# Remote-controlled toy robot with dart launcher

**Who and why**
- A toy brand sells it to large store chains, which reopen their terms every year. Repeat orders run from the same tools, so no more moulds than needed.
- Children from six want a robot figure that walks, talks, lights up and shoots.

**What it does**
- Crosses smooth indoor floors with swinging legs and arms, and stays upright.
- Its handset commands: walk and slide, each forward and back; left, right, dance, shoot, pause.
- Five darts per loading, one per command; eight in the box.

**Targets**
- 100,000 sets a year.
- Robot, standing with arms down: at most 370 mm high, 260 wide, 120 deep.
- Handset: at most 120 x 70 x 35 mm.
- Robot and handset with cells: at most 1 kg.
- Slides at 0.15 m/s or more; walks at least one step a second.
- A dart leaves within 0.5 s of the command, at 3 m/s or more.
- Obeys from 3 m in a room, whichever way it faces.
- By hand: head 25° each way, arms raised 120°, elbows bent 80°. Forcing an arm breaks nothing.

**Power and safety**
- AA cells (IEC R6, up to 14.5 x 50.5 mm), reached only with a tool; no loose fasteners.
- A reversed cell, a held foot or a jammed launcher does no harm.
- EN 71-1, ISO 8124-1 and ASTM F963, with their projectile clauses.

**The maker**
- A plastics moulder with an assembly hall.
- Moulds open in a straight line; moving sides only where a piece can't do without.
- Assembly by hand, with screwdrivers and hand presses.

## Design

## What the floor and the child ask

If the robot takes 0.9 kg of the 1 kg, it weighs 8.8 N. At a rolling resistance of a tenth, it needs 0.9 N of push. The harder cases come from the child: a held foot, a forced arm, a jammed drum, a cell put in backwards. Each needs a safeguard of its own.

## Legs that swing but never lift

| Option | Result |
|---|---|
| Lift each foot, with driven hips | The feet stand 73 mm apart, so with one lifted the weight is 36.5 mm from the other's middle. A sole reaches 31 mm: it falls over. |
| Stiff legs on a wheeled base | Stable, but nothing walks. |
| A driven wheel set in each foot, free hips | Both feet stay down. Chosen. |

When one foot rolls and the other stands, the leg swings. Each leg is a parallelogram of shell and inner link, 18 mm apart, which keeps sole and torso upright. A rocker in the pelvis makes the legs swing in opposition, so both hips stay equally high. Slots stop the swing at 10° each way. One step is 4 x 99 mm x sin 10° = 69 mm of rolling.

A rod joins each thigh to its arm. Its crank of 25 mm and lever of 12 mm turn 10° of leg into about 21° of arm.

## Fitting a motor into a foot

A size 130 motor with its shaft is about 36 mm long, and the gearbox between the wheels is 26 mm wide. The motor therefore lies along the foot, and a crown gear turns the drive through the right angle.

- Ratio: 24/9 x 25/10 x 30/10 x 27/10 = 54.
- Torque: 1 mN m x 54 x 0.65 = 35 mN m per foot, or 2.7 N at the 13 mm tyre radius, against 0.9 N needed.
- Speed: 7,000 rpm / 54 = 130 rpm, or 0.18 m/s.

A roller carries the toe, 72 mm ahead of the axle. Skids under toe and heel clear the floor by 0.7 mm and catch a tilt.

## Five shots from one spring

Five cocked barrels would leave 5 x 4 N on plastic latches in the cupboard, and need five releases. One striker behind a turning drum needs one spring. Five ramps on the drum's back lift the striker and drop it onto a dart.

Each ramp rises 4.5 mm over 18.2 mm of arc, which is 14°. With friction of 0.15, the ramp takes 4 N x 14.5 mm x tan 22.5° = 24 mN m. Guide and thrust friction raise that to an estimated 40. The motor gives 1 mN m x 216 x 0.28 = 60 mN m at 32 rpm.

A worm makes the first stage: one pair gives 24 : 1, and the spring can't turn the drum back down its ramp. An index switch parks the drum 30° past a shot, with the hammer lifted and between two barrels, so all five can be loaded. The next shot is then 42° away, or 0.22 s. A sprung clutch slips at an estimated 0.14 N m if the drum jams.

## Arms and head that can be forced

A lever fixed to the arm would break when a child pulls. Here a 32 N spring clamps lever and arm: 32 N x 0.25 x (7 mm at the flange + 6 mm at the spring's end) = about 0.1 N m. An arm of about 65 g held level needs 0.065 x 9.81 x 70 mm = 45 mN m, so the coupling doesn't slip under it. Rubber rings brake elbows and neck.

## Hearing the handset from any side

Radio reaches through walls, but brings type approval in each market. Infrared covers a room. A receiver behind the visor would see only forward, so its lens stands above the crown, under a window whose frosted hollow scatters light from all sides.

## Cells, boards and leads

Four AA cells give 6 V and lie side by side in the back. Board and launcher stand in front of them, and the chest is 75 mm deep. The handset has two cells under its board.

Ribs flank each plus contact, so a cell's flat end can't touch it. Each motor has a resettable fuse that opens at 0.6 A, below the 0.8 A of a stall. A speaker in the lower back gives the voice, and six lamps light eyes, chest and shoulders.

Leads are 28 AWG: a pair down each leg, a pair through each hollow shoulder journal, four cores through the neck. Lugs stop the arms at 135°, which spares the lamp leads.

## Pieces at 100,000 a year

| Pieces | Material | Process and what it asks |
|---|---|---|
| Shells, drum, gearboxes, plain trim | ABS | Moulded, the shells in open halves; walls mostly 1.2 to 1.6 mm, drafted |
| Crest, badge, faceplate and other silver trim | ABS | Moulded, sprayed |
| Visor, domes, lenses, chest ring, receiver window | PC | Moulded, mostly frosted |
| Gears, worm | acetal against PA6 | Moulded; mates differ, to wear less |
| Links, rods, rocker, striker, journals, wheels | acetal | Moulded |
| Shoulder levers | PA6 | Moulded |
| Tyres; dart heads | TPE | Moulded; heads over PP stems |
| Key mat | silicone | Pressed onto carbon pills |
| Axles, drum pin, clutch shaft, lever pins | steel C10C | Cold headed, knurled, nickel plated; the clutch shaft also grooved |
| Battery contacts | brass C260 | Stamped, nickel plated |
| Springs | spring or stainless steel | Coiled |
| Boards | FR4 | Etched, machine placed |

Worm and shoulder journal need moving sides for their bores. Trim doesn't justify a moving side, and on the pelvis front plates that end short of the seam, dimples or slanted panel lines would need one. A single raised plate therefore runs across the seam and narrows outward, so that it draws with the halves, at some cost in looks. Upper arms, shins, knees and feet are the same left and right, which spares them second moulds. Motors, switches, speaker, lamps, plain pins, rings and screws are bought. One size, 2.6 x 8, makes up 65 of the 81 screws.

## Putting it together, and opening it again

Feet, legs, arms, head and launcher are built and tried apart. Besides screwdrivers and hand presses this takes glue, soldering irons and pliers; the maker has yet to be asked about them. The torso's back takes contacts, speaker, switch and board, then the pelvis, then each arm with its side cover, then the head. The launcher is already in the front shell, whose leads are plugged in with the shell 60 mm off. The torso's screws enter from behind. For repair the hip guards and the front come off again, which frees head, launcher and main board; the arms stay pinned to their rods.

## Check against the brief

| Target | Verdict |
|---|---|
| Robot 370 x 260 x 120 mm | Met: 335 x 229 x 105; 119 deep when loaded |
| Handset 120 x 70 x 35 mm | Met: 106 x 59 x 27.4 |
| 1 kg | Met by estimate: 845 g; to be weighed |
| Slide 0.15 m/s | Met by calculation: 0.18 |
| One step a second | Met by calculation: 69 mm takes 0.39 s |
| Stays upright | To be tested at full stride; where the weight lies between rollers and axles has to be worked out |
| Nine commands | Met: nine keys |
| Five darts, eight in the box | Met: five barrels, eight darts |
| Shot within 0.5 s | The drum takes 0.22 s; whether code and motor start fit into the other 0.28 s is to be timed |
| Dart at 3 m/s | To be tested; estimate 3.5 |
| 3 m, any side | To be tested |
| Head 25°, arm 120°, elbow 80° | Met: 30°, 135°, 91° |
| Forced arm | Slips at about 0.1 N m until a lug stops it at 135°; to be tested |
| AA cells, tool, captive screw | Met: 15 mm per cell, 14.7 mm under the door, 54.3 mm between the plates for cell and spring, necked screws |
| Reversed cell | Met: ribs, and a guard on the main and the handset board |
| Held foot, jam | To be tested: fuses and clutch |
| Toy standards | Missed on projectiles; other clauses to be tested |
| 100,000 a year | Not shown: moulding, heading and stamping suit it, but machine and assembly hours have to be worked out |

The miss matters most: the barrels would take other objects, and the hammer would shoot them. Before release the barrels must refuse all but a dart, and barrels and darts must both be tested. What has to be worked out is a keyed bore that only a dart's tail passes, that leaves room for finger and hammer, and that a child of six can still load. The model doesn't have it yet.

The darts are 62 mm long. At 33 mm they would stay close to the chest, but fit the small-parts cylinder, which is 31.7 mm wide and 57.1 mm deep where its slanted bottom is lowest. A dart's tail holds a ball of 3.7 mm, and its head one of 6 mm. In the cylinder the middles of the two can lie √(26.9² + 49.6²) = 56.4 mm apart, and the dart's ends lie 1.9 and 3.1 mm beyond them, so up to 61.4 mm could fit. The moulding tolerance has to stay within the 0.6 mm left, which must be worked out with the toolmaker. Loaded, the robot is 119 mm deep: 45 from its middle to the heels and 12 + 62 to the darts' tips.

Length costs speed. A short dart of 0.72 g would leave at an estimated 4 m/s; this one weighs about 0.95 g, which leaves 4 x √(0.72 / 0.95) = 3.5 m/s.

By estimate the drum has only half as much torque again as it needs. That stays open until it is measured on run-down cells.

I also accept these:
- Steps are timed, since the hips have no sensor, so the stride drifts until a stop corrects it.
- Ten-tooth pinions save room but will be heard.
- Plain bearings have no seals against hair and dust.

design.py (build123d, millimetres) builds the pieces and their assembly, and ends with product, the parts list, where each made piece names the folder of its shop programs. Its other words: bodies: what moves as one, the first standing still; joins: how the copies of a body hold; joints: a tree, each at 0 in the pose drawn; stops: copies that meet at the end of a range; loops: pins that close a linkage; couples: gears, screws, belts and cables; followers: pushed along until they touch; rolls: how it runs on the floor; springs: their two ends; cables: drawn only; order: each copy with the way it comes from, and how far; show: about six seconds of the product at work; along: threaded on before the wire is fixed; beside: lies by the product; yearly: how many are made in a year; spec: the ratings, loads, sizes and flows of such a product; drives: what moves each axis; tools: tool points with their payload. Part 1 of 4:

FILE: design.py
"""Infrared toy robot: wheeled feet, swinging legs and arms, a five-dart chest launcher, and its handset."""

import math
from functools import cache

from build123d import *


# ---------------------------------------------------------------- moulding sizes
WALL = 1.6  # shells
THIN = 1.2  # gearboxes, ribs and trim
DRAFT, SLIGHT = 1.5, 0.7  # on walls; on ribs, bosses and bores
PLAY = 0.2  # running fits between mouldings
LINE_W, LINE_DEEP = 0.6, 0.35  # panel lines
SCREW_D, SCREW_L = 2.6, 8  # shell screws
PILOT_D, CLEAR_D, BOSS_D, WELL_D = 2.0, 2.9, 5.2, 5.4
SMALL_D, SMALL_L = 2.2, 6.5  # screws of boards and small shells
SMALL_PILOT, SMALL_CLEAR, SMALL_BOSS = 1.7, 2.4, 4.4
SEAT = 1.6  # plastic under a screw's head
SPIGOT = 1.0  # a boss enters its well by so much, and locates the halves
LAND = 2.7  # the undrafted part of a hole
FAR = 70  # beyond any wall


# ---------------------------------------------------------------- sketch planes and features
# A view turns (across, up, height above the parting) into a point. Outlines are lists of (across, up, corner radius).
def FRONT(u, v, h): return Vector(u, -h, v)
def BACK(u, v, h): return Vector(u, h, v)
def LEFT(u, v, h): return Vector(h, u, v)
def RIGHT(u, v, h): return Vector(-h, u, v)
def UP(u, v, h): return Vector(u, v, h)
def DOWN(u, v, h): return Vector(u, v, -h)


def plane(view, h=0, at=(0, 0)):
    """The plane at that height, its normal the way the height grows."""
    zero = view(0, 0, 0)
    return Plane(view(*at, h), view(1, 0, 0) - zero, view(0, 0, 1) - zero)


def join(*solids):
    add([s for solid in solids for s in solid.solids()], clean=False)


def cut(*solids):
    add([s for solid in solids for s in solid.solids()], mode=Mode.SUBTRACT, clean=False)


def both(half):
    """A symmetric outline from its right half."""
    return half + [(-u, *rest) for u, *rest in reversed(half) if u]


def flip(points, side=-1):
    return [(side * u, *rest) for u, *rest in points]


def twin(points):
    return points + flip(points)


def rect(u0, u1, v0, v1, r=0):
    return [(u0, v0, r), (u1, v0, r), (u1, v1, r), (u0, v1, r)]


def polar(radius, angle, centre=(0, 0)):
    return centre[0] + radius * math.cos(math.radians(angle)), centre[1] + radius * math.sin(math.radians(angle))


def strip(a, b, width, r=0):
    """The outline of a bar from a to b."""
    angle = math.degrees(math.atan2(b[1] - a[1], b[0] - a[0]))
    return [(*polar(width / 2, angle + turn, end), r) for end, turn in ((a, 90), (a, -90), (b, -90), (b, 90))]


def neighbours(points):
    flat = [Vector(*p[:2]) for p in points]
    return list(zip(flat[-1:] + flat[:-1], flat, flat[1:] + flat[:1]))


def shrunk(points, by):
    """The outline moved inward."""
    hand = math.copysign(1, sum(p.cross(q).Z for _, p, q in neighbours(points)))
    out = []
    for (o, p, q), corner in zip(neighbours(points), points):
        a, b, r = (p - o).normalized(), (q - p).normalized(), corner[2] if len(corner) > 2 else 0
        moved = p + Vector(0, 0, hand).cross(a + b) * (by / (1 + a.dot(b)))
        out.append((moved.X, moved.Y, r and max(r - by * math.copysign(1, a.cross(b).Z * hand), min(r, 0.3))))
    return out


def corners(points):
    """Start, corner, end and conic weight of each rounded corner; radii that don't fit their sides shrink."""
    near = neighbours(points)
    half = [math.radians((p - o).get_angle(q - p)) / 2 for o, p, q in near]
    back = [(c[2] if len(c) > 2 else 0) * math.tan(t) for c, t in zip(points, half)]
    fits = [min(1, 0.94 * (q - p).length / (s + t or 1e-9)) for (_, p, q), s, t in zip(near, back, back[1:] + back[:1])]
    back = [s * min(fits[k], fits[k - 1]) for k, s in enumerate(back)]
    return [(p + (o - p).normalized() * s, p, p + (q - p).normalized() * s, math.cos(t)) for (o, p, q), s, t in zip(near, back, half)]


def outline(view, points, h):
    """The closed wire of an outline, at height h."""
    edges, rounds = [], corners(points)
    at = lambda p: view(p.X, p.Y, h)
    for (a, p, b, w), following in zip(rounds, rounds[1:] + rounds[:1]):
        if (b - a).length > 1e-6:
            edges.append(Edge.make_three_point_arc(at(a), at(((a + b) / 2 + p * w) / (1 + w)), at(b)))
        edges.append(Edge.make_line(at(b), at(following[0])))
    return Wire(edges)


def tiers(view, *levels):
    """A faceted loft through (height, outline) levels."""
    return Solid.make_loft([outline(view, points, h) for h, points in levels], ruled=True)


def taper(depth, draft=DRAFT):
    return abs(depth) * math.tan(math.radians(draft))


def pad(view, points, h0, h1, draft=DRAFT, edge=0, bevel=0):
    """An outline extruded from h0 to h1 with draft; its far edge rounded or bevelled."""
    if bevel:
        h = h1 - math.copysign(bevel, h1 - h0)
        return tiers(view, (h0, points), (h, shrunk(points, taper(h - h0, draft))), (h1, shrunk(points, taper(h - h0, draft) + bevel)))
    if draft:
        solid = tiers(view, (h0, points), (h1, shrunk(points, taper(h1 - h0, draft))))
    else:
        solid = Solid.extrude(Face(outline(view, points, h0)), view(0, 0, h1) - view(0, 0, h0))
    if edge:
        solid = solid.fillet(edge, solid.faces().sort_by(Axis(view(0, 0, h0), view(0, 0, h1) - view(0, 0, h0)))[-1].edges())
    return solid


def post(view, at, d, h0, h1, draft=0.0):
    """A round boss, pin or hole, of diameter d at h0."""
    base = Plane(view(*at[:2], h0), view(1, 0, 0) - view(0, 0, 0), view(0, 0, h1) - view(0, 0, h0))
    if draft:
        return Solid.make_cone(d / 2, d / 2 - taper(h1 - h0, draft), abs(h1 - h0), base)
    return Solid.make_cylinder(d / 2, abs(h1 - h0), base)


def turned(start, way, profile):
    """A profile of (along, radius, corner radius) revolved about the line from start along way."""
    frame = Plane(origin=start, z_dir=way)
    section = lambda along, radius, _: frame.origin + frame.z_dir * along + frame.x_dir * radius
    return Solid.revolve(Face(outline(section, profile, 0)), 360, Axis(frame.origin, frame.z_dir))


def rod(a, b, d):
    return Solid.make_cylinder(d / 2, (Vector(b) - Vector(a)).length, Plane(origin=a, z_dir=Vector(b) - Vector(a)))


def pipe(a, b, d):
    """A rod with rounded ends."""
    length = (Vector(b) - Vector(a)).length
    return turned(a, Vector(b) - Vector(a), [(0, 0), (0, d / 2, 0.4 * d), (length, d / 2, 0.4 * d), (length, 0)])


def block(x0, x1, y0, y1, z0, z1):
    return Solid.make_box(abs(x1 - x0), abs(y1 - y0), abs(z1 - z0), Plane((min(x0, x1), min(y0, y1), min(z0, z1))))


def swell(view, base, top, height, full=1.0, inset=0.0, floor=0.0):
    """A smooth loft from the outline base at the parting to the flat top at height, along conics that start at the draft angle.
    full: 0.7 is elliptic, 3 nearly square. inset moves all of it inward, and then it starts below the parting, to hollow the first."""
    base, top = shrunk(base, inset), shrunk(top, inset * 0.25)
    low, high = floor - 0.3 * max(inset, 0), height - inset
    rings = [(corners(p), h, w) for p, h, w in ((base, low, 1), (shrunk(base, taper(high - low, DRAFT / 2 + 0.25)), high, full), (top, high, 1))]
    faces, count = [], len(base)
    for k in range(count):
        faces.append(Face.make_bezier_surface([[view(p.X, p.Y, h) for p in r[k][:3]] for r, h, _ in rings], [[w, w * r[k][3], w] for r, _, w in rings]))
        faces.append(Face.make_bezier_surface([[view(p.X, p.Y, h) for p in (r[k][2], r[(k + 1) % count][0])] for r, h, _ in rings], [[w, w] for _, _, w in rings]))
    return Solid(Shell([*faces, Face(outline(view, base, low)), Face(outline(view, top, high))])).fix()


def mound(view, points, height, inset=0.0, edge=0, bevel=0, draft=DRAFT, floor=0.0):
    """A flat-topped part of a shell; inset as for swell."""
    return pad(view, shrunk(points, inset), floor - 0.3 * max(inset, 0), height - inset, draft, edge and max(edge - inset, 0), bevel and max(bevel - 0.6 * inset, 0))


def faceted(view, base, knee, face, height, inset=0.0):
    """Drafted walls up to the height knee, then slanted ones up to a flat face."""
    low, knee = -0.3 * inset, knee - 0.4 * inset
    return tiers(view, (low, shrunk(base, inset)), (knee, shrunk(base, inset + taper(knee - low, 1))), (height - inset, shrunk(face, inset)))


def bore(view, at, h0, h1, d, start=0.0, land=FAR):
    """A hole with a lead-in. It is plain for the length land from the depth start on, and drafted before and beyond."""
    deep, r = abs(h1 - h0), d / 2
    start, mouth = max(start, 0.3), r + taper(max(start - 0.3, 0), 0.6)
    end = min(start + land, deep)
    profile = [(-0.05, 0), (-0.05, mouth + 0.35)] + [(0.3, mouth)] * (start > 0.31) + [(start, r), (end, r)] + [(deep, r - taper(deep - end, 0.6))] * (deep > end + 0.01) + [(deep, 0)]
    return turned(view(*at[:2], h0), view(0, 0, h1) - view(0, 0, h0), profile)


def pilot(view, at, h0, h1, d=PILOT_D):
    """A hole for a tapping screw."""
    return bore(view, at, h0, h1, d, 2.5, LAND)


def socket(view, at, h0, h1, d):
    """A hole for a pin, which fits at its far end."""
    return bore(view, at, h0, h1, d, abs(h1 - h0) - LAND, LAND)


def rise(form, view, at):
    """The height of a form's surface at a place."""
    way = view(0, 0, 1) - view(0, 0, 0)
    return max((hit - view(0, 0, 0)).dot(way) for hit, _ in form.find_intersection_points(Axis(view(*at, 0), way)))


def on(form, view, at, lift=0.0):
    return view(*at, rise(form, view, at) + lift)


def dimple(form, view, at, d, deep=0.6):
    radius = d * d / (8 * deep) + deep / 2
    return Solid.make_sphere(radius, Plane(on(form, view, at, radius - deep), z_dir=view(1, 0, 0) - view(0, 0, 0)))


def lines(view, under, ends, h0=2.0, width=LINE_W):
    """Panel lines between pairs of places, cut down to the form under."""
    return [pad(view, strip(a, b, width - 0.15), h0, FAR, -0.6).cut(under) for a, b in ends]


def rivet(view, under, at, d, h0=2.0):
    """A moulded screw head: its ring and its slot, cut down to the form under."""
    ring = post(view, at, d, h0, FAR).cut(post(view, at, d - 0.9, 0, FAR + 1))
    return [ring.cut(under), *lines(view, under, [(polar(d / 2 - 0.8, 45, at), polar(d / 2 - 0.8, 225, at))], h0, 0.5)]


def flutes(a, b, d, toward, angles=(-38, 0, 38)):
    """Grooves along a rod, on its side toward that way."""
    axis = Axis(a, b - a)
    out = axis.direction.cross(Vector(toward).cross(axis.direction)).normalized() * (d / 2 + 0.1)
    return [pipe(a + out, b + out, 0.8).rotate(axis, angle) for angle in angles]


def arch(view, points, height):
    """A notch in a wall, open to the parting."""
    return pad(view, points, -1, height, SLIGHT)


def rib(view, a, b, h0=-2.0, width=THIN):
    return pad(view, strip(a, b, width), h0, FAR, -SLIGHT)


def mirrored(piece):
    with BuildPart() as part:
        add(piece, clean=False)
        mirror(about=Plane.YZ, mode=Mode.REPLACE)
    return part.part


# Screwed halves: a boss on the one enters the socket of a well on the other.
def bosses(view, places):
    return pegs(view, places, BOSS_D, -2, FAR)


def spigots(view, places):
    return [post(view, p, BOSS_D - 0.05, 0.5, -SPIGOT, 1) for p in places]


def pilots(view, places, floor):
    """Pilot holes, cored down to the height floor."""
    return [pilot(view, p, -SPIGOT, floor) for p in places]


def well_walls(view, places):
    return pegs(view, places, WELL_D + 2 * THIN, -2, FAR)


def wells(view, places):
    """Socket for the boss, clearance hole and counterbore."""
    seat, clear, sunk = BOSS_D / 2 + 0.03, CLEAR_D / 2, WELL_D / 2
    profile = [(-2, 0), (-2, seat + 0.25), (0, seat), (0, clear), (SEAT, clear), (SEAT, sunk), (FAR, sunk + taper(FAR, SLIGHT)), (FAR, 0)]
    return [turned(view(*p, SPIGOT), view(0, 0, 1) - view(0, 0, 0), profile) for p in places]


def tie(view, at, angle, h0=-2.0):
    """It fills the slit between a well and the wall that lies toward angle."""
    return rib(view, at, polar(7, angle, at), h0, 5)


def pegs(view, places, d, h0, h1):
    return [post(view, p, d, h0, h1, -SLIGHT) for p in places]


def plug(face, neck, proud, deep):
    """A lens or plate: a bevelled face on z = 0, and a cored neck below it that enters a window."""
    with BuildPart() as part:
        join(pad(UP, face, 0, proud, bevel=0.45), pad(DOWN, neck, 0, deep))
        cut(pad(DOWN, shrunk(neck, THIN), deep + 1, 0))
    return part.part


# ---------------------------------------------------------------- axes
NECK_Z, NECK_RANGE = 270, 30
SHOULDER_Z, ELBOW_Z, ARM_X = 246, 198, 78.5
LEFT_ELBOW_POSE = 17
DRUM_Z, DRUM_POSE = 238, 6
LEG_X, ANKLE_Z, STRIDE = 36.5, 50, 10
HIP_Y, HIP_Z = -7, 149  # within the thigh's barrel
LINK_Y = HIP_Y + 18  # the parallelogram's second side; the body's weight lies between the two, and takes up their play
CRANK_Y, LEVER_R = LINK_Y + 7, 12  # the ends of the arm rod
ROD_X, ROD_T = 26.5, 2.5
PIN_D, GEAR_PIN_D, GRIP = 3, 2, 0.04  # steel pins, and their interference in ABS


# ---------------------------------------------------------------- head
SKULL = both([(20.5, 291, 3), (24.5, 314, 22), (13.5, 330, 17)])
SKULL_TOP = both([(4, 303, 2), (5, 312, 3), (3, 316, 2)])
JAW, JAW_TOP = both([(17.5, 278, 3), (20, 299, 2)]), both([(4, 281, 1.5), (6, 296, 1)])
CHEEK = [(16.3, 280, 2.5), (22, 278.6, 2.5), (26.3, 283, 2.5), (26.3, 293, 1.5), (21.5, 296, 1.5), (16.3, 292, 1.5)]
EAR_X, EAR_Z = 24.3, 303
VISOR, VISOR_FLOOR = both([(16.3, 296, 3), (18.4, 302.5, 8), (17.8, 310.8, 3)]), 11.5
CREST_Z, CREST_H, CREST_TILT = 304.5, 26.5, 9  # the tip of the crest, and the lean of its seat
CREST = both([(0, 0, 0.5), (11.3, 9, 1), (12.3, 21, 6), (10.8, 30, 0.6), (7.3, 30, 0.5), (7.1, 27.1, 0.3), (0, 18.5, 0.3)])
JEWEL = both([(0, 18.8, 0.4), (6.7, 27, 0.6), (0, 30.8, 1)])
CREST_SEAT = Plane(FRONT(0, CREST_Z, CREST_H), (1, 0, 0), (0, -math.cos(math.radians(CREST_TILT)), math.sin(math.radians(CREST_TILT))))
CROWN_Z, WINDOW_W, WINDOW_L, WINDOW_H = 329.8, 14, 12, 2.3
WINDOW_NECK = rect(-WINDOW_W / 2 + 0.2, WINDOW_W / 2 - 0.2, -WINDOW_L / 2 + 0.1, WINDOW_L / 2 - 0.1, 0.5)
CHIN_Z, CHIN_H = 283, 22
NECK_R, NECK_GROOVE_R, CORD = 17, 14, 1.5  # an O-ring in the groove brakes the neck
HEAD_SCREWS = twin([(11, 320), (9.5, 287.5)])
HEAD_BOARD_H, HEAD_BOARD_SCREWS, EYES = 3.6, twin([(14, 303.5)]), twin([(7, 303.5)])
BOARD_T = 1.2


@cache
def skull(view, inset=0.0):
    return swell(view, SKULL, SKULL_TOP, 23.6, 0.9, inset)


@cache
def helmet_form(view, inset=0.0):
    neck = turned((0, 0, NECK_Z + 0.3), (0, 0, 1), [(inset - 0.01, 0), (inset, NECK_GROOVE_R - 1), (inset + 0.4, NECK_R - inset), (11.5, NECK_R - inset), (13, 0)])
    parts = [swell(view, JAW, JAW_TOP, CHIN_H, 0.95, inset), neck & pad(view, rect(-30, 30, 260, 290), -0.3 * inset, 30, 0), mound(view, rect(-9.3, 9.3, 322, CROWN_Z, 1), 9, inset, bevel=1, draft=1)]
    for side in (1, -1):
        dome = Solid.make_sphere(6.2 - inset, Plane((side * (EAR_X - 0.5), 0, EAR_Z), z_dir=(1, 0, 0)))
        parts += [dome & pad(view, rect(-40, 40, 290, 320), -0.3 * inset, 30, 0), mound(view, flip([(17, 294, 1), (25, 295, 2), (25.3, 319.5, 3), (17, 321, 1)], side), 9.5, inset, bevel=1.2)]
        parts.append(mound(view, flip(CHEEK, side), 17.5 if view is FRONT else 6, inset, bevel=1.8))
        if view is FRONT:
            parts.append(post(view, (side * EAR_X, EAR_Z), 8.4 - 2 * inset, 1, 14 - inset, DRAFT))
    if view is FRONT:
        seat = mound(view, both([(10.3, 312, 1), (11.4, 324, 3), (10.3, 327.4, 1), (0, 329.3, 8)]), 30, inset)
        parts.append(seat.split(CREST_SEAT.offset(-inset), Keep.BOTTOM))
    return skull(view, inset).fuse(*parts)


def neck_collar(view):
    """The groove and flange that turn in the torso's shelf."""
    profile = [(-3.8, NECK_GROOVE_R - WALL), (-3.6, NECK_R), (-2.2, NECK_R), (-1.9, NECK_GROOVE_R), (1.2, NECK_GROOVE_R), (1.4, NECK_GROOVE_R - WALL)]
    return turned((0, 0, NECK_Z), (0, 0, 1), profile) & pad(view, rect(-30, 30, 260, 290), 0, 30, 0)


def neck_bore(grow=0.0):
    return rod((0, 0, 250), (0, 0, NECK_Z + 4), 2 * (NECK_GROOVE_R - WALL + 0.1 + grow))


def crown_window(view, grow=0.0):
    return arch(view, rect(-WINDOW_W / 2 - grow, WINDOW_W / 2 + grow, 326, 360), WINDOW_L / 2 + grow)


def temple_trim(view):
    """Fin and small dome on each side."""
    fins = [tiers(view, (0, flip([(18.6, 314, 0.4), (22.6, 314, 0.4), (22.4, 323.5, 1), (20.4, 326.5, 0.6), (18.2, 323, 0.4)], side)),
                  (12.5, flip([(19, 314.4, 0.4), (22.2, 314.4, 0.4), (22, 322.5, 1), (20.5, 325.3, 0.6), (18.6, 322, 0.4)], side))) for side in (1, -1)]
    domes = [Solid.make_sphere(3.2, Plane((side * 24.7, 0, 312.6), z_dir=(1, 0, 0))) & pad(view, rect(-40, 40, 300, 320), 0, 9, 0) for side in (1, -1)]
    return fins + domes


def visor_pocket(grow=0.0):
    return pad(FRONT, shrunk(VISOR, -grow), VISOR_FLOOR - grow, 40, -1)


@cache
def make_helmet_front():
    with BuildPart() as part:
        join(helmet_form(FRONT), *temple_trim(FRONT))
        join(*[pad(FRONT, flip([(11, 311.8), (21.8, 310.8), (21.8, 317.5), (17.5, 317.5), (16.5, 315.2), (11, 315.2)], side), 3, 30) & skull(FRONT, -0.7) for side in (1, -1)])  # brow band
        cut(*lines(FRONT, skull(FRONT, LINE_DEEP), [((side * 12.8, z), (side * (17.4 - (z - 317) / 5), z)) for side in (1, -1) for z in (317 + 1.25 * k for k in range(6))]))
        join(*[pad(FRONT, rect(side * 22.2, side * 24.3, z, z + 1.05, 0.4), 7.5, 11, bevel=0.3) for side in (1, -1) for z in (307.8 + 1.5 * k for k in range(8))])  # a ribbed hose above each ear
        cut(*[dimple(skull(FRONT, -0.7), FRONT, at, 1.3, 0.4) for at in twin([(18, 313), (20, 313), (19, 315.2)])])
        cut(*[post(FRONT, (side * EAR_X, EAR_Z), 5.4, 13.6, 15).cut(post(FRONT, (side * EAR_X, EAR_Z), 4, 13, 16)) for side in (1, -1)])
        posts = pegs(FRONT, HEAD_BOARD_SCREWS, SMALL_BOSS, HEAD_BOARD_H, VISOR_FLOOR)
        cut(helmet_form(FRONT, WALL).cut(visor_pocket(THIN), *bosses(FRONT, HEAD_SCREWS), *posts))
        cut(neck_bore(), visor_pocket(), crown_window(FRONT))
        join(neck_collar(FRONT), *spigots(FRONT, HEAD_SCREWS))
        cut(pad(FRONT, rect(-11, 11, 299, 308, 2), VISOR_FLOOR - 2, VISOR_FLOOR + 1, 0))  # the lamps shine through
        cut(*[pad(FRONT, rect(side * 19.2, side * 23.4, 282.6, 290.4, 2), 15, 19, 0) for side in (1, -1)])  # cheek vents
        cut(post(FRONT, (0, CHIN_Z), 2.6, CHIN_H - 2.5, CHIN_H + 1))
        cut(*pilots(FRONT, HEAD_SCREWS, 14), *[pilot(FRONT, p, HEAD_BOARD_H, HEAD_BOARD_H + 6.2, SMALL_PILOT) for p in HEAD_BOARD_SCREWS])
    return part.part


@cache
def make_helmet_back():
    with BuildPart() as part:
        join(helmet_form(BACK), *temple_trim(BACK))
        cut(*lines(BACK, skull(BACK, LINE_DEEP), [((-9, z), (9, z)) for z in (301, 304, 307, 310, 313)], width=1))
        cut(helmet_form(BACK, WALL).cut(*well_walls(BACK, HEAD_SCREWS)))
        cut(neck_bore(), crown_window(BACK))
        join(neck_collar(BACK))
        join(pad(BACK, rect(-1.5, 1.5, NECK_Z - 3.55, NECK_Z - 2.25), NECK_R - 1, NECK_R + 2.5, 0))  # stop lug
        cut(*wells(BACK, HEAD_SCREWS))
    return part.part


def visor_form(inset=0.0):
    return swell(FRONT, shrunk(VISOR, 0.1), both([(2.5, 298.4, 0.6), (3, 303, 2), (2.5, 308.6, 0.6)]), 24.3, 0.66, inset, VISOR_FLOOR)


@cache
def make_visor():
    with BuildPart() as part:
        join(visor_form())
        cut(visor_form(THIN + 0.1))
    return part.part


@cache
def make_crest():
    with BuildPart() as part:
        join(pad(UP, CREST, 0, 4.4, 3))
        roof = both([(0, 4.3), (13, 1.4), (13, 6), (0, 6)])
        cut(pad(BACK, roof, -1, 30, 0))
        join(*[pad(DOWN, rect(side * 7.5, side * 10.6, 26.6, 29.8, 0.5), 0, 10, SLIGHT) for side in (1, -1)])  # horns over the crown
        for side in (1, -1):  # two slanted slots on each wing
            slots = [[(4.2, 14.5), (5, 17.6), (8, 15.8), (8, 12.6), (5.8, 12.6), (5.8, 14.5)], [(4.2, 6.3), (8, 8.8), (8, 11.4), (5.8, 11.4), (5.8, 9)]]
            cut(*[pad(UP, flip(slot, side), 2.1, 5, 0) for slot in slots])
    return part.part


@cache
def make_crest_jewel():
    with BuildPart() as part:
        join(pad(UP, JEWEL, 0, 3, 3, bevel=0.7), pad(UP, shrunk(JEWEL, 2), 3, 3.8, 30))
    return part.part


HOSE = [(2, -1.6, 2.2), (7.5, 0.4, 1.65), (14.8, 5.6, -1)]  # about the chin's peg
HOSE_D = 3.3


@cache
def make_chin_hose():
    with BuildPart() as part:
        join(tiers(UP, (0, both([(3.4, -5, 0.4), (3, 4, 0.4)])), (2.2, both([(3.35, -4.95, 0.4), (2.95, 3.95, 0.4)])), (5, both([(3, -4.7, 0.4), (2.2, 0.5, 0.4)]))))
        for side in (1, -1):
            a, b, c = (Vector(side * u, v, h) for u, v, h in HOSE)
            join(rod(a, b, HOSE_D - 0.3), pipe(b - (c - b).normalized() * 1.2, c, HOSE_D - 0.2))
            join(*[pipe(b + (c - b) * k, b + (c - b) * (k + 0.001) + (c - b).normalized() * 0.9, HOSE_D + 0.2) for k in (0.02, 0.2, 0.38, 0.56)])
        join(post(DOWN, (0, 0), 2.5, 0, 2))
    return part.part


def crown_roof(inset=0.0):
    radius = 32 - inset
    return rod((0, -9, WINDOW_H - 32), (0, 9, WINDOW_H - 32), 2 * radius)


def window_hollow(grow=0.0):
    return pad(DOWN, shrunk(WINDOW_NECK, THIN + 0.1 - grow), 0, -WINDOW_H, DRAFT) & crown_roof(1.1 - grow)


@cache
def make_receiver_window():  # frosted inside, so that it scatters light from all sides onto the lens
    with BuildPart() as part:
        join(plug(rect(-8.8, 8.8, -7.5, 7.5, 1.5), WINDOW_NECK, WINDOW_H + 0.6, 1.8))
        add(crown_roof(), mode=Mode.INTERSECT)
        cut(window_hollow())
    return part.part


# ---------------------------------------------------------------- battery bays (IEC R6 cells)
CELL_D, CELL_L, CELL_PITCH = 14.3, 50.3, 15
PLATE_T, PLATE_H, TAB_W, TAB_L, SLOT_T = 0.4, 12, 3, 4.6, 0.6
CELL_SPRING_L = 4
BAY_L = CELL_L + CELL_SPRING_L + 2 * PLATE_T
DOOR_T, BAY_DEEP = 1.4, 16.1
DOOR_SCREW_V, DOOR_SINK, CUP_D, TONGUE_W = BAY_L / 2 + 5.5, 2.3, 7.6, 10
DOOR_SCREW_L, DOOR_NECK, DOOR_HOLE_D = 10, (1.8, 3), 2.1  # the screw cuts its way through the door once, and its plain neck then keeps it captive
DOOR_BOSS_L = DOOR_SINK + DOOR_SCREW_L + 1.8
POLE_RIB_U, POLE_RIB_W, POLE_RIB_H, POLE_RIB_PROUD = 3.3, 1, 9.3, 0.7  # two ribs flank each plus contact: a cell's pip reaches it between them, a flat end doesn't


def door_outline(cells):
    return both([(cells * CELL_PITCH / 2 + 1.5, -BAY_L / 2 - 1.9, 1), (cells * CELL_PITCH / 2 + 1.5, BAY_L / 2 + 1.5, 1), (4.8, BAY_L / 2 + 1.5, 0.5), (4.4, DOOR_SCREW_V + 4.3, 2)])


def bay_view(view, v, top):
    """The view from the middle of a bay's door."""
    return lambda a, b, h: view(a, v + b, top + h)


def bay_room(bay, cells, grow=0.0):
    return pad(bay, shrunk(rect(-cells * CELL_PITCH / 2, cells * CELL_PITCH / 2, -BAY_L / 2, BAY_L / 2, 0.4), -grow), -BAY_DEEP - grow, 5, -SLIGHT)


def bay_ledge(bay, cells, grow):
    return pad(bay, shrunk(door_outline(cells), -grow), -DOOR_T - grow, 5, 0).fuse(post(bay, (0, DOOR_SCREW_V), CUP_D + 0.5 + 2 * grow, -DOOR_T - DOOR_SINK - grow, 0))


def tongue_slot(bay, reach, grow=0.0):
    return pad(bay, rect(-TONGUE_W / 2 - PLAY - grow, TONGUE_W / 2 + PLAY + grow, -BAY_L / 2 - reach, -BAY_L / 2 + 1), -3.1 - grow, 5, 0)


def bay_walls(bay, cells):
    ledge = bay_ledge(bay, cells, THIN).cut(tongue_slot(bay, 6, 0.1))
    return [bay_room(bay, cells, THIN), ledge, post(bay, (0, DOOR_SCREW_V), BOSS_D, -DOOR_BOSS_L, 0, -SLIGHT)]


def contact_places(cells):
    """(across, end) of the bridges, and of the two terminals, which lie at the tongue's end."""
    u = [(k - (cells - 1) / 2) * CELL_PITCH for k in range(cells)]
    return [((a + b) / 2, 1 - 2 * (k % 2)) for k, (a, b) in enumerate(zip(u, u[1:]))], [(u[0], -1), (u[-1], -1)]


def bay_cuts(bay, cells):
    u = [(k - (cells - 1) / 2) * CELL_PITCH for k in range(cells)]
    dividers = [pad(bay, rect((a + b) / 2 - 1.2, (a + b) / 2 + 1.2, -18, 18), -BAY_DEEP - 0.5, -BAY_DEEP + 3, 12) for a, b in zip(u, u[1:])]
    slots = [pad(bay, rect(a - TAB_W / 2 - 0.1, a + TAB_W / 2 + 0.1, end * BAY_L / 2, end * (BAY_L / 2 - SLOT_T)), -BAY_DEEP - THIN - 0.3, -BAY_DEEP + 0.1, 0) for a, end in sum(contact_places(cells), [])]
    ribs = [pad(bay, rect(a + side * POLE_RIB_U, a + side * (POLE_RIB_U + POLE_RIB_W), end * (BAY_L / 2 + 0.5), end * (BAY_L / 2 - PLATE_T - POLE_RIB_PROUD)), -BAY_DEEP - 0.5, -BAY_DEEP + POLE_RIB_H, SLIGHT)
            for a, end in zip(u, (1, -1) * cells) for side in (1, -1)]
    return [bay_room(bay, cells).cut(*dividers, *ribs), bay_ledge(bay, cells, 0), tongue_slot(bay, 1.9), pilot(bay, (0, DOOR_SCREW_V), -DOOR_T - DOOR_SINK, -DOOR_SINK - DOOR_SCREW_L - 0.6), *slots]


def battery_door(cells):
    with BuildPart() as part:
        join(pad(UP, shrunk(door_outline(cells), 0.12), -DOOR_T, 0, 0))
        tongue = [(-BAY_L / 2 + 1, -1), (-BAY_L / 2 + 1, -2.85), (-BAY_L / 2 - 3.6, -2.85), (-BAY_L / 2 - 3.6, -1.95), (-BAY_L / 2 - 1.6, -1.7), (-BAY_L / 2 - 1.6, -1)]
        join(pad(LEFT, tongue, -TONGUE_W / 2, TONGUE_W / 2, 0), post(UP, (0, DOOR_SCREW_V), CUP_D, -DOOR_T, -DOOR_T - DOOR_SINK))
        cut(post(UP, (0, DOOR_SCREW_V), DOOR_HOLE_D, -5, 1), post(UP, (0, DOOR_SCREW_V), WELL_D - 0.2, -DOOR_SINK, 1))
        cut(*[pad(UP, rect(-7, 7, v, v + 1, 0.3), -0.3, 1, 0) for v in (15, 17.5, 20, 22.5)])  # thumb grip
    return part.part


@cache
def make_battery_door():
    return battery_door(4)


TERMINAL_W, FOLD_R = 2 * (POLE_RIB_U - PLAY), SLOT_T - PLATE_T
BRIDGE_W = CELL_PITCH + TERMINAL_W
FOLD_V = FOLD_R - THIN - 0.02
FOLD_END = SLOT_T + TAB_L + FOLD_V - math.pi / 2 * (FOLD_R + PLATE_T / 2)


def contact_outline(width, tab=TAB_L):
    """A bridge is notched for the inner ribs."""
    u1 = width / 2 - TERMINAL_W
    u0, top = u1 - POLE_RIB_W - 2 * PLAY, POLE_RIB_H + PLAY
    notch = [(u0, 0, 0.4), (u0, top, 0.5), (u1, top, 0.5), (u1, 0, 0.4)] * (width > TERMINAL_W)
    return both([(TAB_W / 2, -tab, 0), (TAB_W / 2, 0, 0), *notch, (width / 2, 0, 0.8), (width / 2, PLATE_H, 1.5)])


def contact(width, folded=True):
    """Its tab passes through the bay's floor, and is then folded over."""
    inner, outer = FOLD_V - FOLD_R, FOLD_V - SLOT_T
    with BuildPart() as part:
        extrude(Face(outline(UP, contact_outline(width, 0.1 if folded else TAB_L), 0)), PLATE_T, dir=(0, 0, 1))
        if folded:
            add(pad(LEFT, [(0, 0), (outer, 0, SLOT_T), (outer, FOLD_END), (inner, FOLD_END), (inner, PLATE_T, FOLD_R), (0, PLATE_T)], -TAB_W / 2, TAB_W / 2, 0))
    return part.part


@cache
def make_bridge_contact():
    return contact(BRIDGE_W)


@cache
def make_terminal_contact():
    return contact(TERMINAL_W)


# Coil springs: wire, outside diameter, active coils, free and fitted length
CELL_SPRING = (0.5, 5.2, 3, 7, CELL_SPRING_L)
STRIKER_SPRING = (0.5, 5.6, 14, 24.5, 13.6)  # greased; fired 2.7 N, cocked 4 N: a dart leaves at 3.5 m/s
CLUTCH_SPRING = (0.6, 4.2, 6, 10.3, 7.6)  # 11 N: the drum slips at 0.14 N m
SHOULDER_SPRING = (1.2, 13, 4, 26, 14.4)  # 32 N: the arm slips at 0.1 N m


def coil(wire, outer, coils, free, fitted):
    with BuildPart() as part:
        with BuildSketch():
            Circle(outer / 2)
            Circle(outer / 2 - wire, mode=Mode.SUBTRACT)
        extrude(amount=fitted)
    return part.part


@cache
def make_cell_spring():
    return coil(*CELL_SPRING)


# ---------------------------------------------------------------- torso
TORSO_TOP, WAIST_Z, CHEST_X, CHEST_H, BELLY_H, TONGUE_H = 277, 170.5, 29.5, 33.5, 30.5, 31.5
CHEST = both([(24, 200, 2), (CHEST_X, 207, 8), (CHEST_X, 272, 4), (26, TORSO_TOP, 2)])
CHEST_TOP = both([(11.5, 210.8, 9), (27.2, 226, 20), (27.2, 250, 20), (11.5, 265.2, 14)])
BELLY = both([(15.8, WAIST_Z, 1), (20.8, 184, 12), (34.3, 195.5, 2), (33.6, 205.7, 1)])
BELLY_TOP = both([(11.5, 172, 1), (13, 185, 6), (15.5, 195.5, 2), (15.5, 204, 1)])
TONGUE, TONGUE_FLOOR = both([(7.6, 159.8, 1), (10.2, 169.3, 0.5), (13.6, 170.2, 0.6), (11.5, 179, 1), (0, 183.5, 1)]), 21.5
LOBE = [(CHEST_X + 0.3, 206, 2), (46.5, 206.5, 6), (51.3, 221, 20), (51.3, 274.5, 6), (CHEST_X + 0.3, 279.5, 1.5)]
LOBE_TOP, LOBE_H = [(31.7, 222.5, 0.8), (44.5, 222.5, 1.5), (47, 225, 2), (47, 255.5, 2), (31.7, 255.5, 0.8)], 28.5
STUB_X, STUB_R = 57, 21
GRILLE, GRILLE_AT = both([(0, -15.6, 12), (7, -14.4, 1.5), (7, 14.4, 1.5), (0, 15.6, 12)]), (39, 239)
GUARD = [(16.2, WAIST_Z, 0.6), (32, WAIST_Z, 14), (44.5, 176.5, 5), (46.8, 185, 5), (44, 196.5, 2), (34.6, 199.5, 0.5), (34.6, 195.3, 0.3), (21.1, 183.8, 12)]
GUARD_TOP = [(18.3, 171.8, 0.5), (29, 173, 8), (35.5, 177, 3), (38, 182, 3), (38, 189, 1.5), (34.8, 191, 0.4), (34.2, 188.8, 0.3), (22.5, 182.5, 6)]
GUARD_H, STUD_AT = 26, (29.5, 180)
RING_D, RING_BORE, BEZEL_BORE = 50.6, 35.6, 31.6
CHEST_LAMPS = twin([(22.5, DRUM_Z)])
BADGE_Z, BADGE_H, BUTTON_Z, BUTTON_D = 201.5, 33, 171.6, 10.6
PISTONS = [((16.3, 208.3), (6.3, 187)), ((24, 207.6), (12.8, 185))]
PISTON_TAIL = ((23.2, 208), (26, 216.5))
COLLAR_PIPES = [((18.8, 271.3), (13.8, 260.8)), ((23.6, 268.5), (19, 257))]
HOOD = [(15.3, 271), (19.2, 272), (25.9, 267.4), (26.6, 269.2), (19.5, 274), (15.8, 272.8)]
CHEST_LINES = [((4.7, 266.8), (5.9, 263.3)), ((8, 263.2), (10.8, 266)), ((11.2, 265.9), (12.4, 263.5))]
NECK_SCREWS, WAIST_SCREWS = twin([(23, 270.6)]), twin([(18.5, 185.5)])
LOBE_SCREWS, GUARD_SCREWS = [(41, 215), (41, 268.5)], [(38.3, 184.5)]
TORSO_SCREWS = NECK_SCREWS + WAIST_SCREWS + twin(LOBE_SCREWS + GUARD_SCREWS)
LAUNCHER_SCREWS, LAUNCHER_H = twin([(19, 258)]) + [(0, 185.6)], 9.2
BUTTON_BOARD_H, BUTTON_BOARD_SCREWS = 23, twin([(7.5, 178.6)])
PELVIS_NECK_X, PELVIS_NECK_Y, SHELF_Z = 11, 13, NECK_Z - 0.8
PELVIS_LUG_AT, PELVIS_LUG_Y = (15, 178), 12.4
PACK_H, BAY_Z, BACK_H = 39, 236.5, 30
BAY = bay_view(BACK, BAY_Z, PACK_H)
MAIN_BOARD_Y, MAIN_BOARD_SCREWS = 15.5, twin([(19.5, 217), (19.5, 256)])
SPEAKER_Z, SPEAKER_D, SWITCH_AT = 187.5, 27, (20.5, 198)
SWITCH_BOX, SWITCH_KNOB, SWITCH_PITCH, SWITCH_TRAVEL = (12.7, 6.7, 6.4), 3.9, 4.7, 2.2  # slide switch SS12D10
JOURNAL_D, HUB_D, HUB_RIB_X, NOTCH_H = 10, 14, 36.5, 17.4
POD_HUB_R, LUG_X, SLIP_RANGE = 12, (48.8, 52.1), 135  # a lug on the pod's hub meets a tooth in the torso's back, and spares the lamp's leads
LUG_W = 2 * (POD_HUB_R + 0.3) * math.tan(math.radians(90 - SLIP_RANGE / 2))


@cache
def chest(inset=0.0):
    return swell(FRONT, CHEST, CHEST_TOP, CHEST_H, 1.5, inset)


@cache
def belly(inset=0.0):
    return swell(FRONT, BELLY, BELLY_TOP, BELLY_H, 0.95, inset)


@cache
def front_form(inset=0.0):
    tongue = [corner for corner in TONGUE if abs(corner[0]) < 13 or not inset]  # its shoulders stay solid
    return chest(inset).fuse(belly(inset), mound(FRONT, tongue, TONGUE_H, inset, bevel=0.6, draft=1, floor=TONGUE_FLOOR - 3))


def neck_shelf(view):
    return rib(view, (-40, SHELF_Z), (40, SHELF_Z), width=1.3)


def neck_seats(grow=0.0):
    return [rod((0, 0, NECK_Z - 4), (0, 0, NECK_Z + 2), 2 * (NECK_GROOVE_R + CORD - 0.25)), rod((0, 0, NECK_Z + 2), (0, 0, 320), 2 * (NECK_R + 0.3 + grow))]


def pelvis_notch(view, grow=0.0):
    """In front it runs on to the tongue, so that the button and its board go in."""
    return arch(view, rect(-PELVIS_NECK_X - PLAY - grow, PELVIS_NECK_X + PLAY + grow, 130, WAIST_Z + 3.5), (TONGUE_FLOOR if view is FRONT else PELVIS_NECK_Y + 0.1) + grow)


def front_notches(grow=0.0):
    """Openings that the core forms: for neck, pelvis, levers and rods, and behind the tongue."""
    sides = [arch(FRONT, rect(side * 25, side * 60, 209.4 - grow, 259.6 + grow), NOTCH_H + THIN + 0.1 + grow) for side in (1, -1)]
    sides += [arch(FRONT, rect(side * 25, side * (30 + grow), 200, 212), 7.5 + grow) for side in (1, -1)]
    return [*sides, pelvis_notch(FRONT, grow), arch(FRONT, rect(-14.1 - grow, 14.1 + grow, 130, WAIST_Z + 0.25 + grow), TONGUE_FLOOR + grow), neck_seats(grow)[1]]


def bead(p, q, d):
    """A pipe that lies on a slope, filled in behind so that it leaves the mould."""
    along = (q - p).normalized()
    aside = along.cross(Vector(0, 1, 0)).normalized()
    middle = outline(lambda u, v, _: p + along * u + aside * v, rect(0.1, (q - p).length - 0.1, 0.06 - d / 2, d / 2 - 0.06, 0.4 * d), 0)
    return [pipe(p, q, d), Solid.extrude(Face(middle), (0, d, 0))]


def piston(form, a, b):
    """A cylinder with its collared sleeve and its eyes, and its grooves."""
    outer = abs(a[0]) > 20
    p, q = FRONT(*a, BELLY_H - (1.6 if outer else 0)), on(form, FRONT, b, -0.3)
    along = lambda k: p + (q - p) * k
    eye = lambda end, r, h: turned(end, (0, -1, 0), [(-3, 0), (-3, r + 0.15), (h - 0.4, r), (h, r - 0.45), (h, r - 1), (h - 0.3, r - 1.2), (h - 0.3, 0)])
    collars = [pipe(along(k), along(k + 0.07), 5.7) for k in (0.4, 0.68)]
    grooves = flutes(along(0.1), along(0.33), 4.4, (0, -1, 0), (-30, 0, 30)) if outer else flutes(along(0.49), along(0.66), 5.1, (0, -1, 0), (-18, 18))
    return [*bead(p, q, 4.4), pipe(along(0.36), along(0.82), 5.1), *collars, eye(q, 3.1, 2.7), *[eye(p, 4, 3.3)] * (not outer)], grooves


@cache
def make_torso_front():
    form = front_form()
    with BuildPart() as part:
        join(form, *[pad(FRONT, rect(side * 10, side * 13.9, WAIST_Z - 0.3, WAIST_Z + 1.8), 0, TONGUE_FLOOR + 0.2, SLIGHT) for side in (1, -1)])
        cut(*lines(FRONT, belly(LINE_DEEP), [((side * (19.5 + (z - 191) * 0.55), z - 0.5), (side * min(25 + (z - 191) * 1.3, 33), z + 1.5)) for side in (1, -1) for z in (193, 195.5, 198, 200.5)], 8))
        cut(*lines(FRONT, chest(LINE_DEEP), [((-4.3, 267), (4.3, 267))] + [flip(ends, side) for ends in CHEST_LINES for side in (1, -1)], 20))
        for side in (1, -1):
            for ends in PISTONS:
                solids, grooves = piston(form, *flip(ends, side))
                for solid in solids:
                    join(solid)
                cut(*grooves)
            p, q = (on(form, FRONT, at, -0.6) for at in flip(PISTON_TAIL, side))
            join(*bead(p, q, 4.4), pad(FRONT, flip(HOOD, side), 12, FAR, 0) & chest(-1.3))
            cut(*flutes(p + (q - p) * 0.25, p + (q - p) * 0.85, 4.4, (0, -1, 0)))
            for a, b in (flip(ends, side) for ends in COLLAR_PIPES):
                p, middle, q = (on(form, FRONT, at, -1) for at in (a, ((a[0] + b[0]) / 2, (a[1] + b[1]) / 2), b))
                bow = middle - (p + q) / 2
                join(*bead(p + bow * 0.6, q + bow * 0.6, 5.2))
        bezel = [(-0.5, BEZEL_BORE / 2 - 1), (-0.5, RING_BORE / 2 - 0.1), (1.6, RING_BORE / 2 - 0.15, 0.8), (1.6, BEZEL_BORE / 2 - 1)]
        join(turned(FRONT(0, DRUM_Z, CHEST_H), (0, -1, 0), bezel), pad(FRONT, [(u, BADGE_Z + v, r) for u, v, r in shrunk(BADGE, -0.8)], BELLY_H - 1, BADGE_H))
        inside = [*bosses(FRONT, NECK_SCREWS + WAIST_SCREWS), neck_shelf(FRONT), *pegs(FRONT, LAUNCHER_SCREWS, BOSS_D, LAUNCHER_H, FAR)]
        inside += pegs(FRONT, BUTTON_BOARD_SCREWS, SMALL_BOSS, BUTTON_BOARD_H, FAR) + pegs(FRONT, CHEST_LAMPS, 5.2, CHEST_H - 4.4, FAR)
        inside += [pad(FRONT, rect(side * 11.8, side * 20, WAIST_Z, WAIST_Z + 3.6), PELVIS_NECK_Y + 2.6, FAR, -SLIGHT) for side in (1, -1)]  # they locate the pelvis
        step = [(u, -rise(chest(WALL), FRONT, (u, 205.1))) for u in (6, 12, 16, 19, 21.5)]  # blunts the edge between chest and belly
        cut(front_form(WALL).cut(*inside), pad(UP, both(step + [(23, -20), (26, 1)]), 202.5, 205.2, 0))
        cut(*front_notches(), neck_seats()[0])
        join(*spigots(FRONT, NECK_SCREWS + WAIST_SCREWS))
        cut(post(FRONT, (0, DRUM_Z), BEZEL_BORE, 30, 37, -1), post(FRONT, (0, BUTTON_Z), BUTTON_D + 2 * PLAY, 29, 33), post(FRONT, (0, 190.2), 1.8, 28, 33))
        cut(*[post(FRONT, p, 3.04, CHEST_H - 5, CHEST_H + 1) for p in CHEST_LAMPS], post(FRONT, (0, BADGE_Z), 2.6, BADGE_H - 2.7, 34))
        cut(*pilots(FRONT, NECK_SCREWS + WAIST_SCREWS, 14), *[pilot(FRONT, p, LAUNCHER_H, 26) for p in LAUNCHER_SCREWS])
        cut(*[pilot(FRONT, p, BUTTON_BOARD_H, BUTTON_BOARD_H + 6.2, SMALL_PILOT) for p in BUTTON_BOARD_SCREWS])
    return part.part


@cache
def lobe(view, side, inset=0.0):
    return swell(view, flip(LOBE, side), flip(LOBE_TOP, side), LOBE_H, 1.15, inset)


def stub(view, side, inset=0.0):
    profile = [(44, 0), (45, STUB_R + 2.5 - inset), (STUB_X - 1 - inset, STUB_R - 2.5 - inset, 1.5), (STUB_X - inset, JOURNAL_D / 2 - 1), (STUB_X - inset, 0)]
    return turned((0, 0, SHOULDER_Z), (side, 0, 0), profile) & pad(view, rect(-70, 70, 200, 290), -0.3 * inset, 40, 0)


@cache
def side_form(inset=0.0):
    return lobe(FRONT, 1, inset).fuse(stub(FRONT, 1, inset))


def hub_rib(view, side):
    return rib(view, (side * HUB_RIB_X, 226), (side * HUB_RIB_X, 264), width=WALL)


def shoulder_seats(side, grow=0.0):
    along = lambda x0, x1, d: rod((side * x0, 0, SHOULDER_Z), (side * x1, 0, SHOULDER_Z), d)
    return [along(HUB_RIB_X - 1.6, HUB_RIB_X + 1.6, HUB_D + 2 * PLAY), along(53, 90, 2 * (POD_HUB_R + PLAY + grow))]


def lug_outline(side=1):
    return rect(side * LUG_X[0], side * LUG_X[1], SHOULDER_Z - LUG_W / 2, SHOULDER_Z + LUG_W / 2)


def lever_notch(grow=0.0):
    return arch(FRONT, rect(0, 33.5, 209 - grow, 257.8 + grow), NOTCH_H + grow)


@cache
def make_left_side_cover():
    with BuildPart() as part:
        join(side_form(), pad(FRONT, [(CHEST_X + 0.35, 276, 0.3), (33, 276, 0.3), (32, 282, 0.6), (CHEST_X + 0.35, 282, 0.5)], 0, 7))
        cut(*lines(FRONT, lobe(FRONT, 1, LINE_DEEP), [((31, 258), (49, 257)), ((46.8, 264.5), (46.8, 273.5)), ((35, 208), (35, 213)), ((42, 208.5), (42, 213)), ((31.5, 213.8), (46.5, 213.8)), ((31.5, 219.5), (48, 219.5))], 14))
        cut(*[groove for p in ((33.8, 261), (44.5, 261)) for groove in rivet(FRONT, lobe(FRONT, 1, LINE_DEEP), p, 3, 20)])
        flute = pipe(FRONT(48, SHOULDER_Z, STUB_R + 1), FRONT(STUB_X - 1.6, SHOULDER_Z, STUB_R - 2.4), 1.2)
        join(*[flute.rotate(Axis((0, 0, SHOULDER_Z), (1, 0, 0)), 7.5 * k) for k in range(-6, 7)])
        join(pad(FRONT, [(GRILLE_AT[0] + u, GRILLE_AT[1] + v, r) for u, v, r in shrunk(GRILLE, -1)], LOBE_H - 1, LOBE_H + 0.7))
        cut(side_form(WALL).cut(*bosses(FRONT, LOBE_SCREWS), hub_rib(FRONT, 1)))
        join(*spigots(FRONT, LOBE_SCREWS))
        join(pad(FRONT, rect(27.8, 31.6, 209.9, 259.1), NOTCH_H, NOTCH_H + THIN, 0), pad(FRONT, rect(27.5, 31.4, 257.4, 259.4), 0, NOTCH_H + 0.5, SLIGHT))  # ledges close the seam
        cut(lever_notch(), *shoulder_seats(1), *pilots(FRONT, LOBE_SCREWS, 16))
        cut(pad(FRONT, [(GRILLE_AT[0] + u, GRILLE_AT[1] + v, r) for u, v, r in shrunk(GRILLE, -0.1)], LOBE_H - 0.3, 32, 0))
    return part.part


@cache
def make_right_side_cover():
    return mirrored(make_left_side_cover())


@cache
def make_grille():
    with BuildPart() as part:
        join(pad(UP, GRILLE, 0, 1.2, 0))
        with BuildSketch(Plane.XY.offset(1.2)):
            for columns, rows in ((6, 7), (5, 8)):
                with GridLocations(2.2, 3.5, columns, rows):
                    Polygon((0, -1.2), (0.75, 0), (0, 1.2), (-0.75, 0), align=None)
        extrude(amount=0.4)
    return part.part


@cache
def guard_form(inset=0.0):
    base, top = (points[:5] + points[6:] if inset else points for points in (GUARD, GUARD_TOP))  # the small step stays solid
    return swell(FRONT, base, top, GUARD_H, 1.1, inset)


def hip_knob(view, side):
    return Solid.make_sphere(3.2, Plane((side * 45.6, 0, 184.5), z_dir=(1, 0, 0))) & pad(view, rect(-60, 60, 170, 200), 0, 9, 0)


@cache
def make_left_hip_guard():
    almond = [(19.3, 172.4, 0.8), (34, 173.4, 11), (38.4, 190, 0.8), (24, 184, 11)]
    with BuildPart() as part:
        join(guard_form(), hip_knob(FRONT, 1), pad(FRONT, almond, GUARD_H - 4, GUARD_H + 1, bevel=0.9))
        cut(guard_form(WALL).cut(*bosses(FRONT, GUARD_SCREWS)))
        join(*spigots(FRONT, GUARD_SCREWS))
        cut(*pilots(FRONT, GUARD_SCREWS, 16), post(FRONT, STUD_AT, 3.1, 22, 28))
    return part.part


@cache
def make_right_hip_guard():
    return mirrored(make_left_hip_guard())


@cache
def make_hip_stud():
    with BuildPart() as part:
        join(turned((0, 0, 0), (0, 0, 1), [(-2.5, 0), (-2.5, 1.2), (-2.2, 1.5), (0, 1.5), (0, 4), (1.4, 3.9, 0.6), (1.4, 0)]))
        with BuildSketch(Plane.XY.offset(1.4)):
            SlotOverall(5.6, 1.8)
        extrude(amount=0.5)
    return part.part

BADGE = both([(1.9, -6.8, 0.6), (5.5, 3.6, 0.6), (4.5, 6.4, 0.6)])


@cache
def make_badge():
    with BuildPart() as part:
        join(pad(UP, BADGE, 0, 2, bevel=0.4), post(DOWN, (0, 0), 2.5, 0, 2.5))
        cut(pad(UP, shrunk(BADGE, 1.3), 2.1, 1.4, 20))
    return part.part


@cache
def make_chest_ring():
    with BuildPart() as part:
        join(turned((0, 0, 0), (0, 0, 1), [(0, RING_BORE / 2), (2.3, RING_BORE / 2 + 0.1, 0.7), (2.1, RING_D / 2 - 2.5, 5), (1, RING_D / 2 - 0.05, 0.5), (0, RING_D / 2)]))
        with BuildSketch(Plane.XY.offset(1.8)):
            with PolarLocations((RING_D + RING_BORE) / 4, 4):
                with Locations((0, -4.8), (0, 4.8)):
                    with GridLocations(1, 1.1, 1, 3):
                        Rectangle(3.6, 0.5)
                Rectangle(3.6, 0.7)
                Rectangle(0.7, 5.2)
        extrude(amount=1, mode=Mode.SUBTRACT)
    return part.part


BUTTON_GAP, TACT_TRAVEL, TACT_H = 0.4, 0.25, 4.3  # the gap outlasts the scatter of boss, stem and switch


@cache
def make_belly_button():
    """z = 0 is the flange's face that rests inside the wall."""
    stem = TONGUE_H - WALL - BUTTON_BOARD_H - TACT_H - BUTTON_GAP
    profile = [(-stem, 0), (-stem, 1), (1.2, 1.1), (1.1, BUTTON_D / 2 - THIN), (-1, BUTTON_D / 2 - THIN + 0.05), (-1, BUTTON_D / 2 + 0.9), (0, BUTTON_D / 2 + 0.9), (0, BUTTON_D / 2), (2.3, BUTTON_D / 2, 0.6), (2.8, 2, 8), (2.8, 0)]
    with BuildPart() as part:
        join(turned((0, 0, 0), (0, 0, 1), profile))
    return part.part


@cache
def back_form(inset=0.0):
    hips = both([*GUARD[1:4], (44, 196.5, 3), (34, 199.7, 1), (33.6, 212, 1)])
    hips_face = both([(29, WAIST_Z + 6, 9), (37, 180, 3), (39.5, 186, 3), (38.5, 194, 2), (31.5, 197.5, 1), (31.5, 211, 1)])
    waist = both([(15, WAIST_Z + 0.4, 5), (30, 189, 10), (30.8, 212, 5)])
    parts = [faceted(BACK, hips, 9, hips_face, 23, inset), mound(BACK, waist, BACK_H, inset, bevel=1.8, draft=1)]
    parts += [form(BACK, side, inset) for side in (1, -1) for form in (lobe, stub)]
    return mound(BACK, rect(-35.5, 35.5, 203, TORSO_TOP, 4), PACK_H, inset, edge=1.8, draft=1).fuse(*parts)


COLLAR_R = 27.7


def back_notches(grow=0.0):
    """Openings that the core forms: for neck, pelvis, journals, and the rods and leads of the legs."""
    legs = [arch(BACK, rect(side * (LEG_X - THIGH_H - 0.4 - grow), side * (35.5 + grow), 130, WAIST_Z + 7), 16 + grow) for side in (1, -1)]
    return [*legs, pelvis_notch(BACK, grow), neck_seats(grow)[1], *(shoulder_seats(side, grow)[1] for side in (1, -1))]


def at_switch(length, width, shift=0.0):
    u, v = SWITCH_AT[0] + shift, SWITCH_AT[1]
    return rect(u - length / 2, u + length / 2, v - width / 2, v + width / 2)


@cache
def make_torso_back():
    half = pad(BACK, rect(-40, 40, 260, 300), 6, 40, 0)  # the cheeks turn in front of the collar
    collar = turned((0, 0, TORSO_TOP), (0, 0, 1), [(-1.2, 10), (-1.2, 31), (9.8, COLLAR_R + THIN, 0.5), (10, COLLAR_R, 0.4), (0.7, COLLAR_R), (-0.2, 10)]) & half
    seat = BACK_H - WALL
    with BuildPart() as part:
        join(back_form(), collar, hip_knob(BACK, 1), hip_knob(BACK, -1))
        inside = [*well_walls(BACK, TORSO_SCREWS), *bay_walls(BAY, 4), neck_shelf(BACK), hub_rib(BACK, 1), hub_rib(BACK, -1)]
        inside += [tie(BACK, p, 90) for p in NECK_SCREWS] + [tie(BACK, p, angle, 19) for p, angle in zip(WAIST_SCREWS, (-40, -140))]
        inside += pegs(BACK, MAIN_BOARD_SCREWS, SMALL_BOSS, MAIN_BOARD_Y, PACK_H - BAY_DEEP - 0.5)
        inside += pegs(BACK, twin([PELVIS_LUG_AT]), BOSS_D, PELVIS_LUG_Y, FAR) + [rib(BACK, p, polar(4.5, angle, p), 17, 4) for p, angle in zip(twin([PELVIS_LUG_AT]), (-45, -135))]
        inside += [pad(BACK, rect(side * 11, side * 12.4, NECK_Z - 4, NECK_Z - 1), 14.2, FAR, -SLIGHT) for side in (1, -1)]  # the neck's stops
        inside += [pad(BACK, lug_outline(side), POD_HUB_R + 0.3, FAR, -SLIGHT) for side in (1, -1)]
        inside.append(post(BACK, (0, SPEAKER_Z), SPEAKER_D + 2.6, seat - 2.5, FAR).cut(post(BACK, (0, SPEAKER_Z), SPEAKER_D + 0.1, 0, FAR)))
        pocket = at_switch(SWITCH_BOX[0] + PLAY, SWITCH_BOX[1] + PLAY)
        inside.append(pad(BACK, at_switch(SWITCH_BOX[0] + 5, SWITCH_BOX[1] + PLAY + 2 * THIN, 1.2), seat - 2.9, FAR, 0).cut(pad(BACK, pocket, 0, FAR, 0)))
        cut(back_form(WALL).cut(*inside))
        cut(*back_notches(), neck_seats()[0], *(shoulder_seats(side)[0] for side in (1, -1)))
        cut(*wells(BACK, TORSO_SCREWS), *bay_cuts(BAY, 4))
        cut(*[pilot(BACK, p, MAIN_BOARD_Y, MAIN_BOARD_Y + 6.2, SMALL_PILOT) for p in MAIN_BOARD_SCREWS], *[pilot(BACK, p, PELVIS_LUG_Y, 24) for p in twin([PELVIS_LUG_AT])])
        cut(*[post(BACK, polar(r, 360 * k / n, (0, SPEAKER_Z)), 2, seat - 1, BACK_H + 1) for r, n in ((0, 1), (4.5, 6), (9, 12)) for k in range(n)])  # sound holes
        cut(pad(BACK, at_switch(SWITCH_KNOB + SWITCH_TRAVEL + 0.8, SWITCH_KNOB + 0.8), seat - 1, BACK_H + 1, 0))
    return part.part


# ---------------------------------------------------------------- arms (the left is drawn, the right mirrored)
POD_X = STUB_X + 0.4
POD = [(POD_X, 223.5, 3.5), (76, 219, 70), (106, 226, 5), (115, 247, 3), (98, 270.5, 4), (POD_X, 270, 3.5)]
POD_CROWN, POD_CROWN_R, POD_CROWN_Z = [(52, 20.8), (74, 23), (120, 11.5)], 68, 255
HUMP = [(58.5, 258, 2), (99.5, 258, 2), (96.5, 289, 2), (85, 290, 10), (72, 282.5, 26), (58.5, 279.5, 5)]
HUMP_TOP = [(74, 269, 0.6), (96, 269, 0.6), (95.3, 276, 0.6), (88, 276, 2), (81, 274, 3), (74, 272, 0.8)]
HUMP_ARC = [(60, 273), (63.5, 274.6), (68, 275.2), (73, 274.6), (77, 273), (78.8, 271)]
DOME_X, DOME_Z, DOME_R = 96.5, 275.6, 10.2
LENS_TILT = math.degrees(math.atan2(POD[4][1] - POD[3][1], POD[3][0] - POD[4][0]))
LENS_AT, LENS_L, LENS_W = polar(14, 180 - LENS_TILT, POD[3]), 13, 9
KEY_X, KEY_FLATS, LAMP_X = 71, 8, DOME_X - 5.8
POD_SCREWS = [(KEY_X, 262), (101, 238), (84, 258)]
UPPER_W, UPPER_H, UPPER_TOP, FORK_W, ELBOW_R = 31, 10.5, 233, 15, 9.5
UPPER_PEGS = [(KEY_X, 228.5), (2 * ARM_X - KEY_X, 228.5)]
UPPER_SCREWS, TRUNNION_D, GLAND_D = [(0, 216)], 8, 10.4
FOREARM_TOP, WRIST_Z, FIST_X, WRIST_W = ELBOW_Z - UPPER_H - 0.1, 134, 84.5, 12
FOREARM = [(70, WRIST_Z, 2), (102, WRIST_Z, 2), (104, 149, 8), (102.5, FOREARM_TOP, 1), (63.5, FOREARM_TOP, 2), (63.5, 162, 30)]
FOREARM_FACE = [(72, 143, 1), (97.5, 143, 1), (98.5, 152, 4), (97, FOREARM_TOP - 1.5, 1), (67, FOREARM_TOP - 1.5, 1.5), (67, 163, 24)]
FOREARM_H, BARS = 16, [(69, 86.5, 163), (70, 87, 156.5), (71.5, 87.5, 150)]
FOREARM_SCREWS, FIST_SCREWS = [(ARM_X, 172), (85, 149)], [(4, 125.5)]


def crown(inset=0.0):
    """The barrel that rounds a pod's front."""
    top = [Vector(x, -h + inset, POD_CROWN_Z) for x, h in POD_CROWN]
    axis = [Vector(p.X, POD_CROWN_R - POD_CROWN[1][1], POD_CROWN_Z) for p in (top[0], top[-1])]
    section = Wire([Edge.make_three_point_arc(*top), Edge.make_line(top[-1], axis[1]), Edge.make_line(axis[1], axis[0]), Edge.make_line(axis[0], top[0])])
    return Solid.revolve(Face(section), 360, Axis(axis[0], (1, 0, 0))).rotate(Axis(axis[0], (1, 0, 0)), 180)
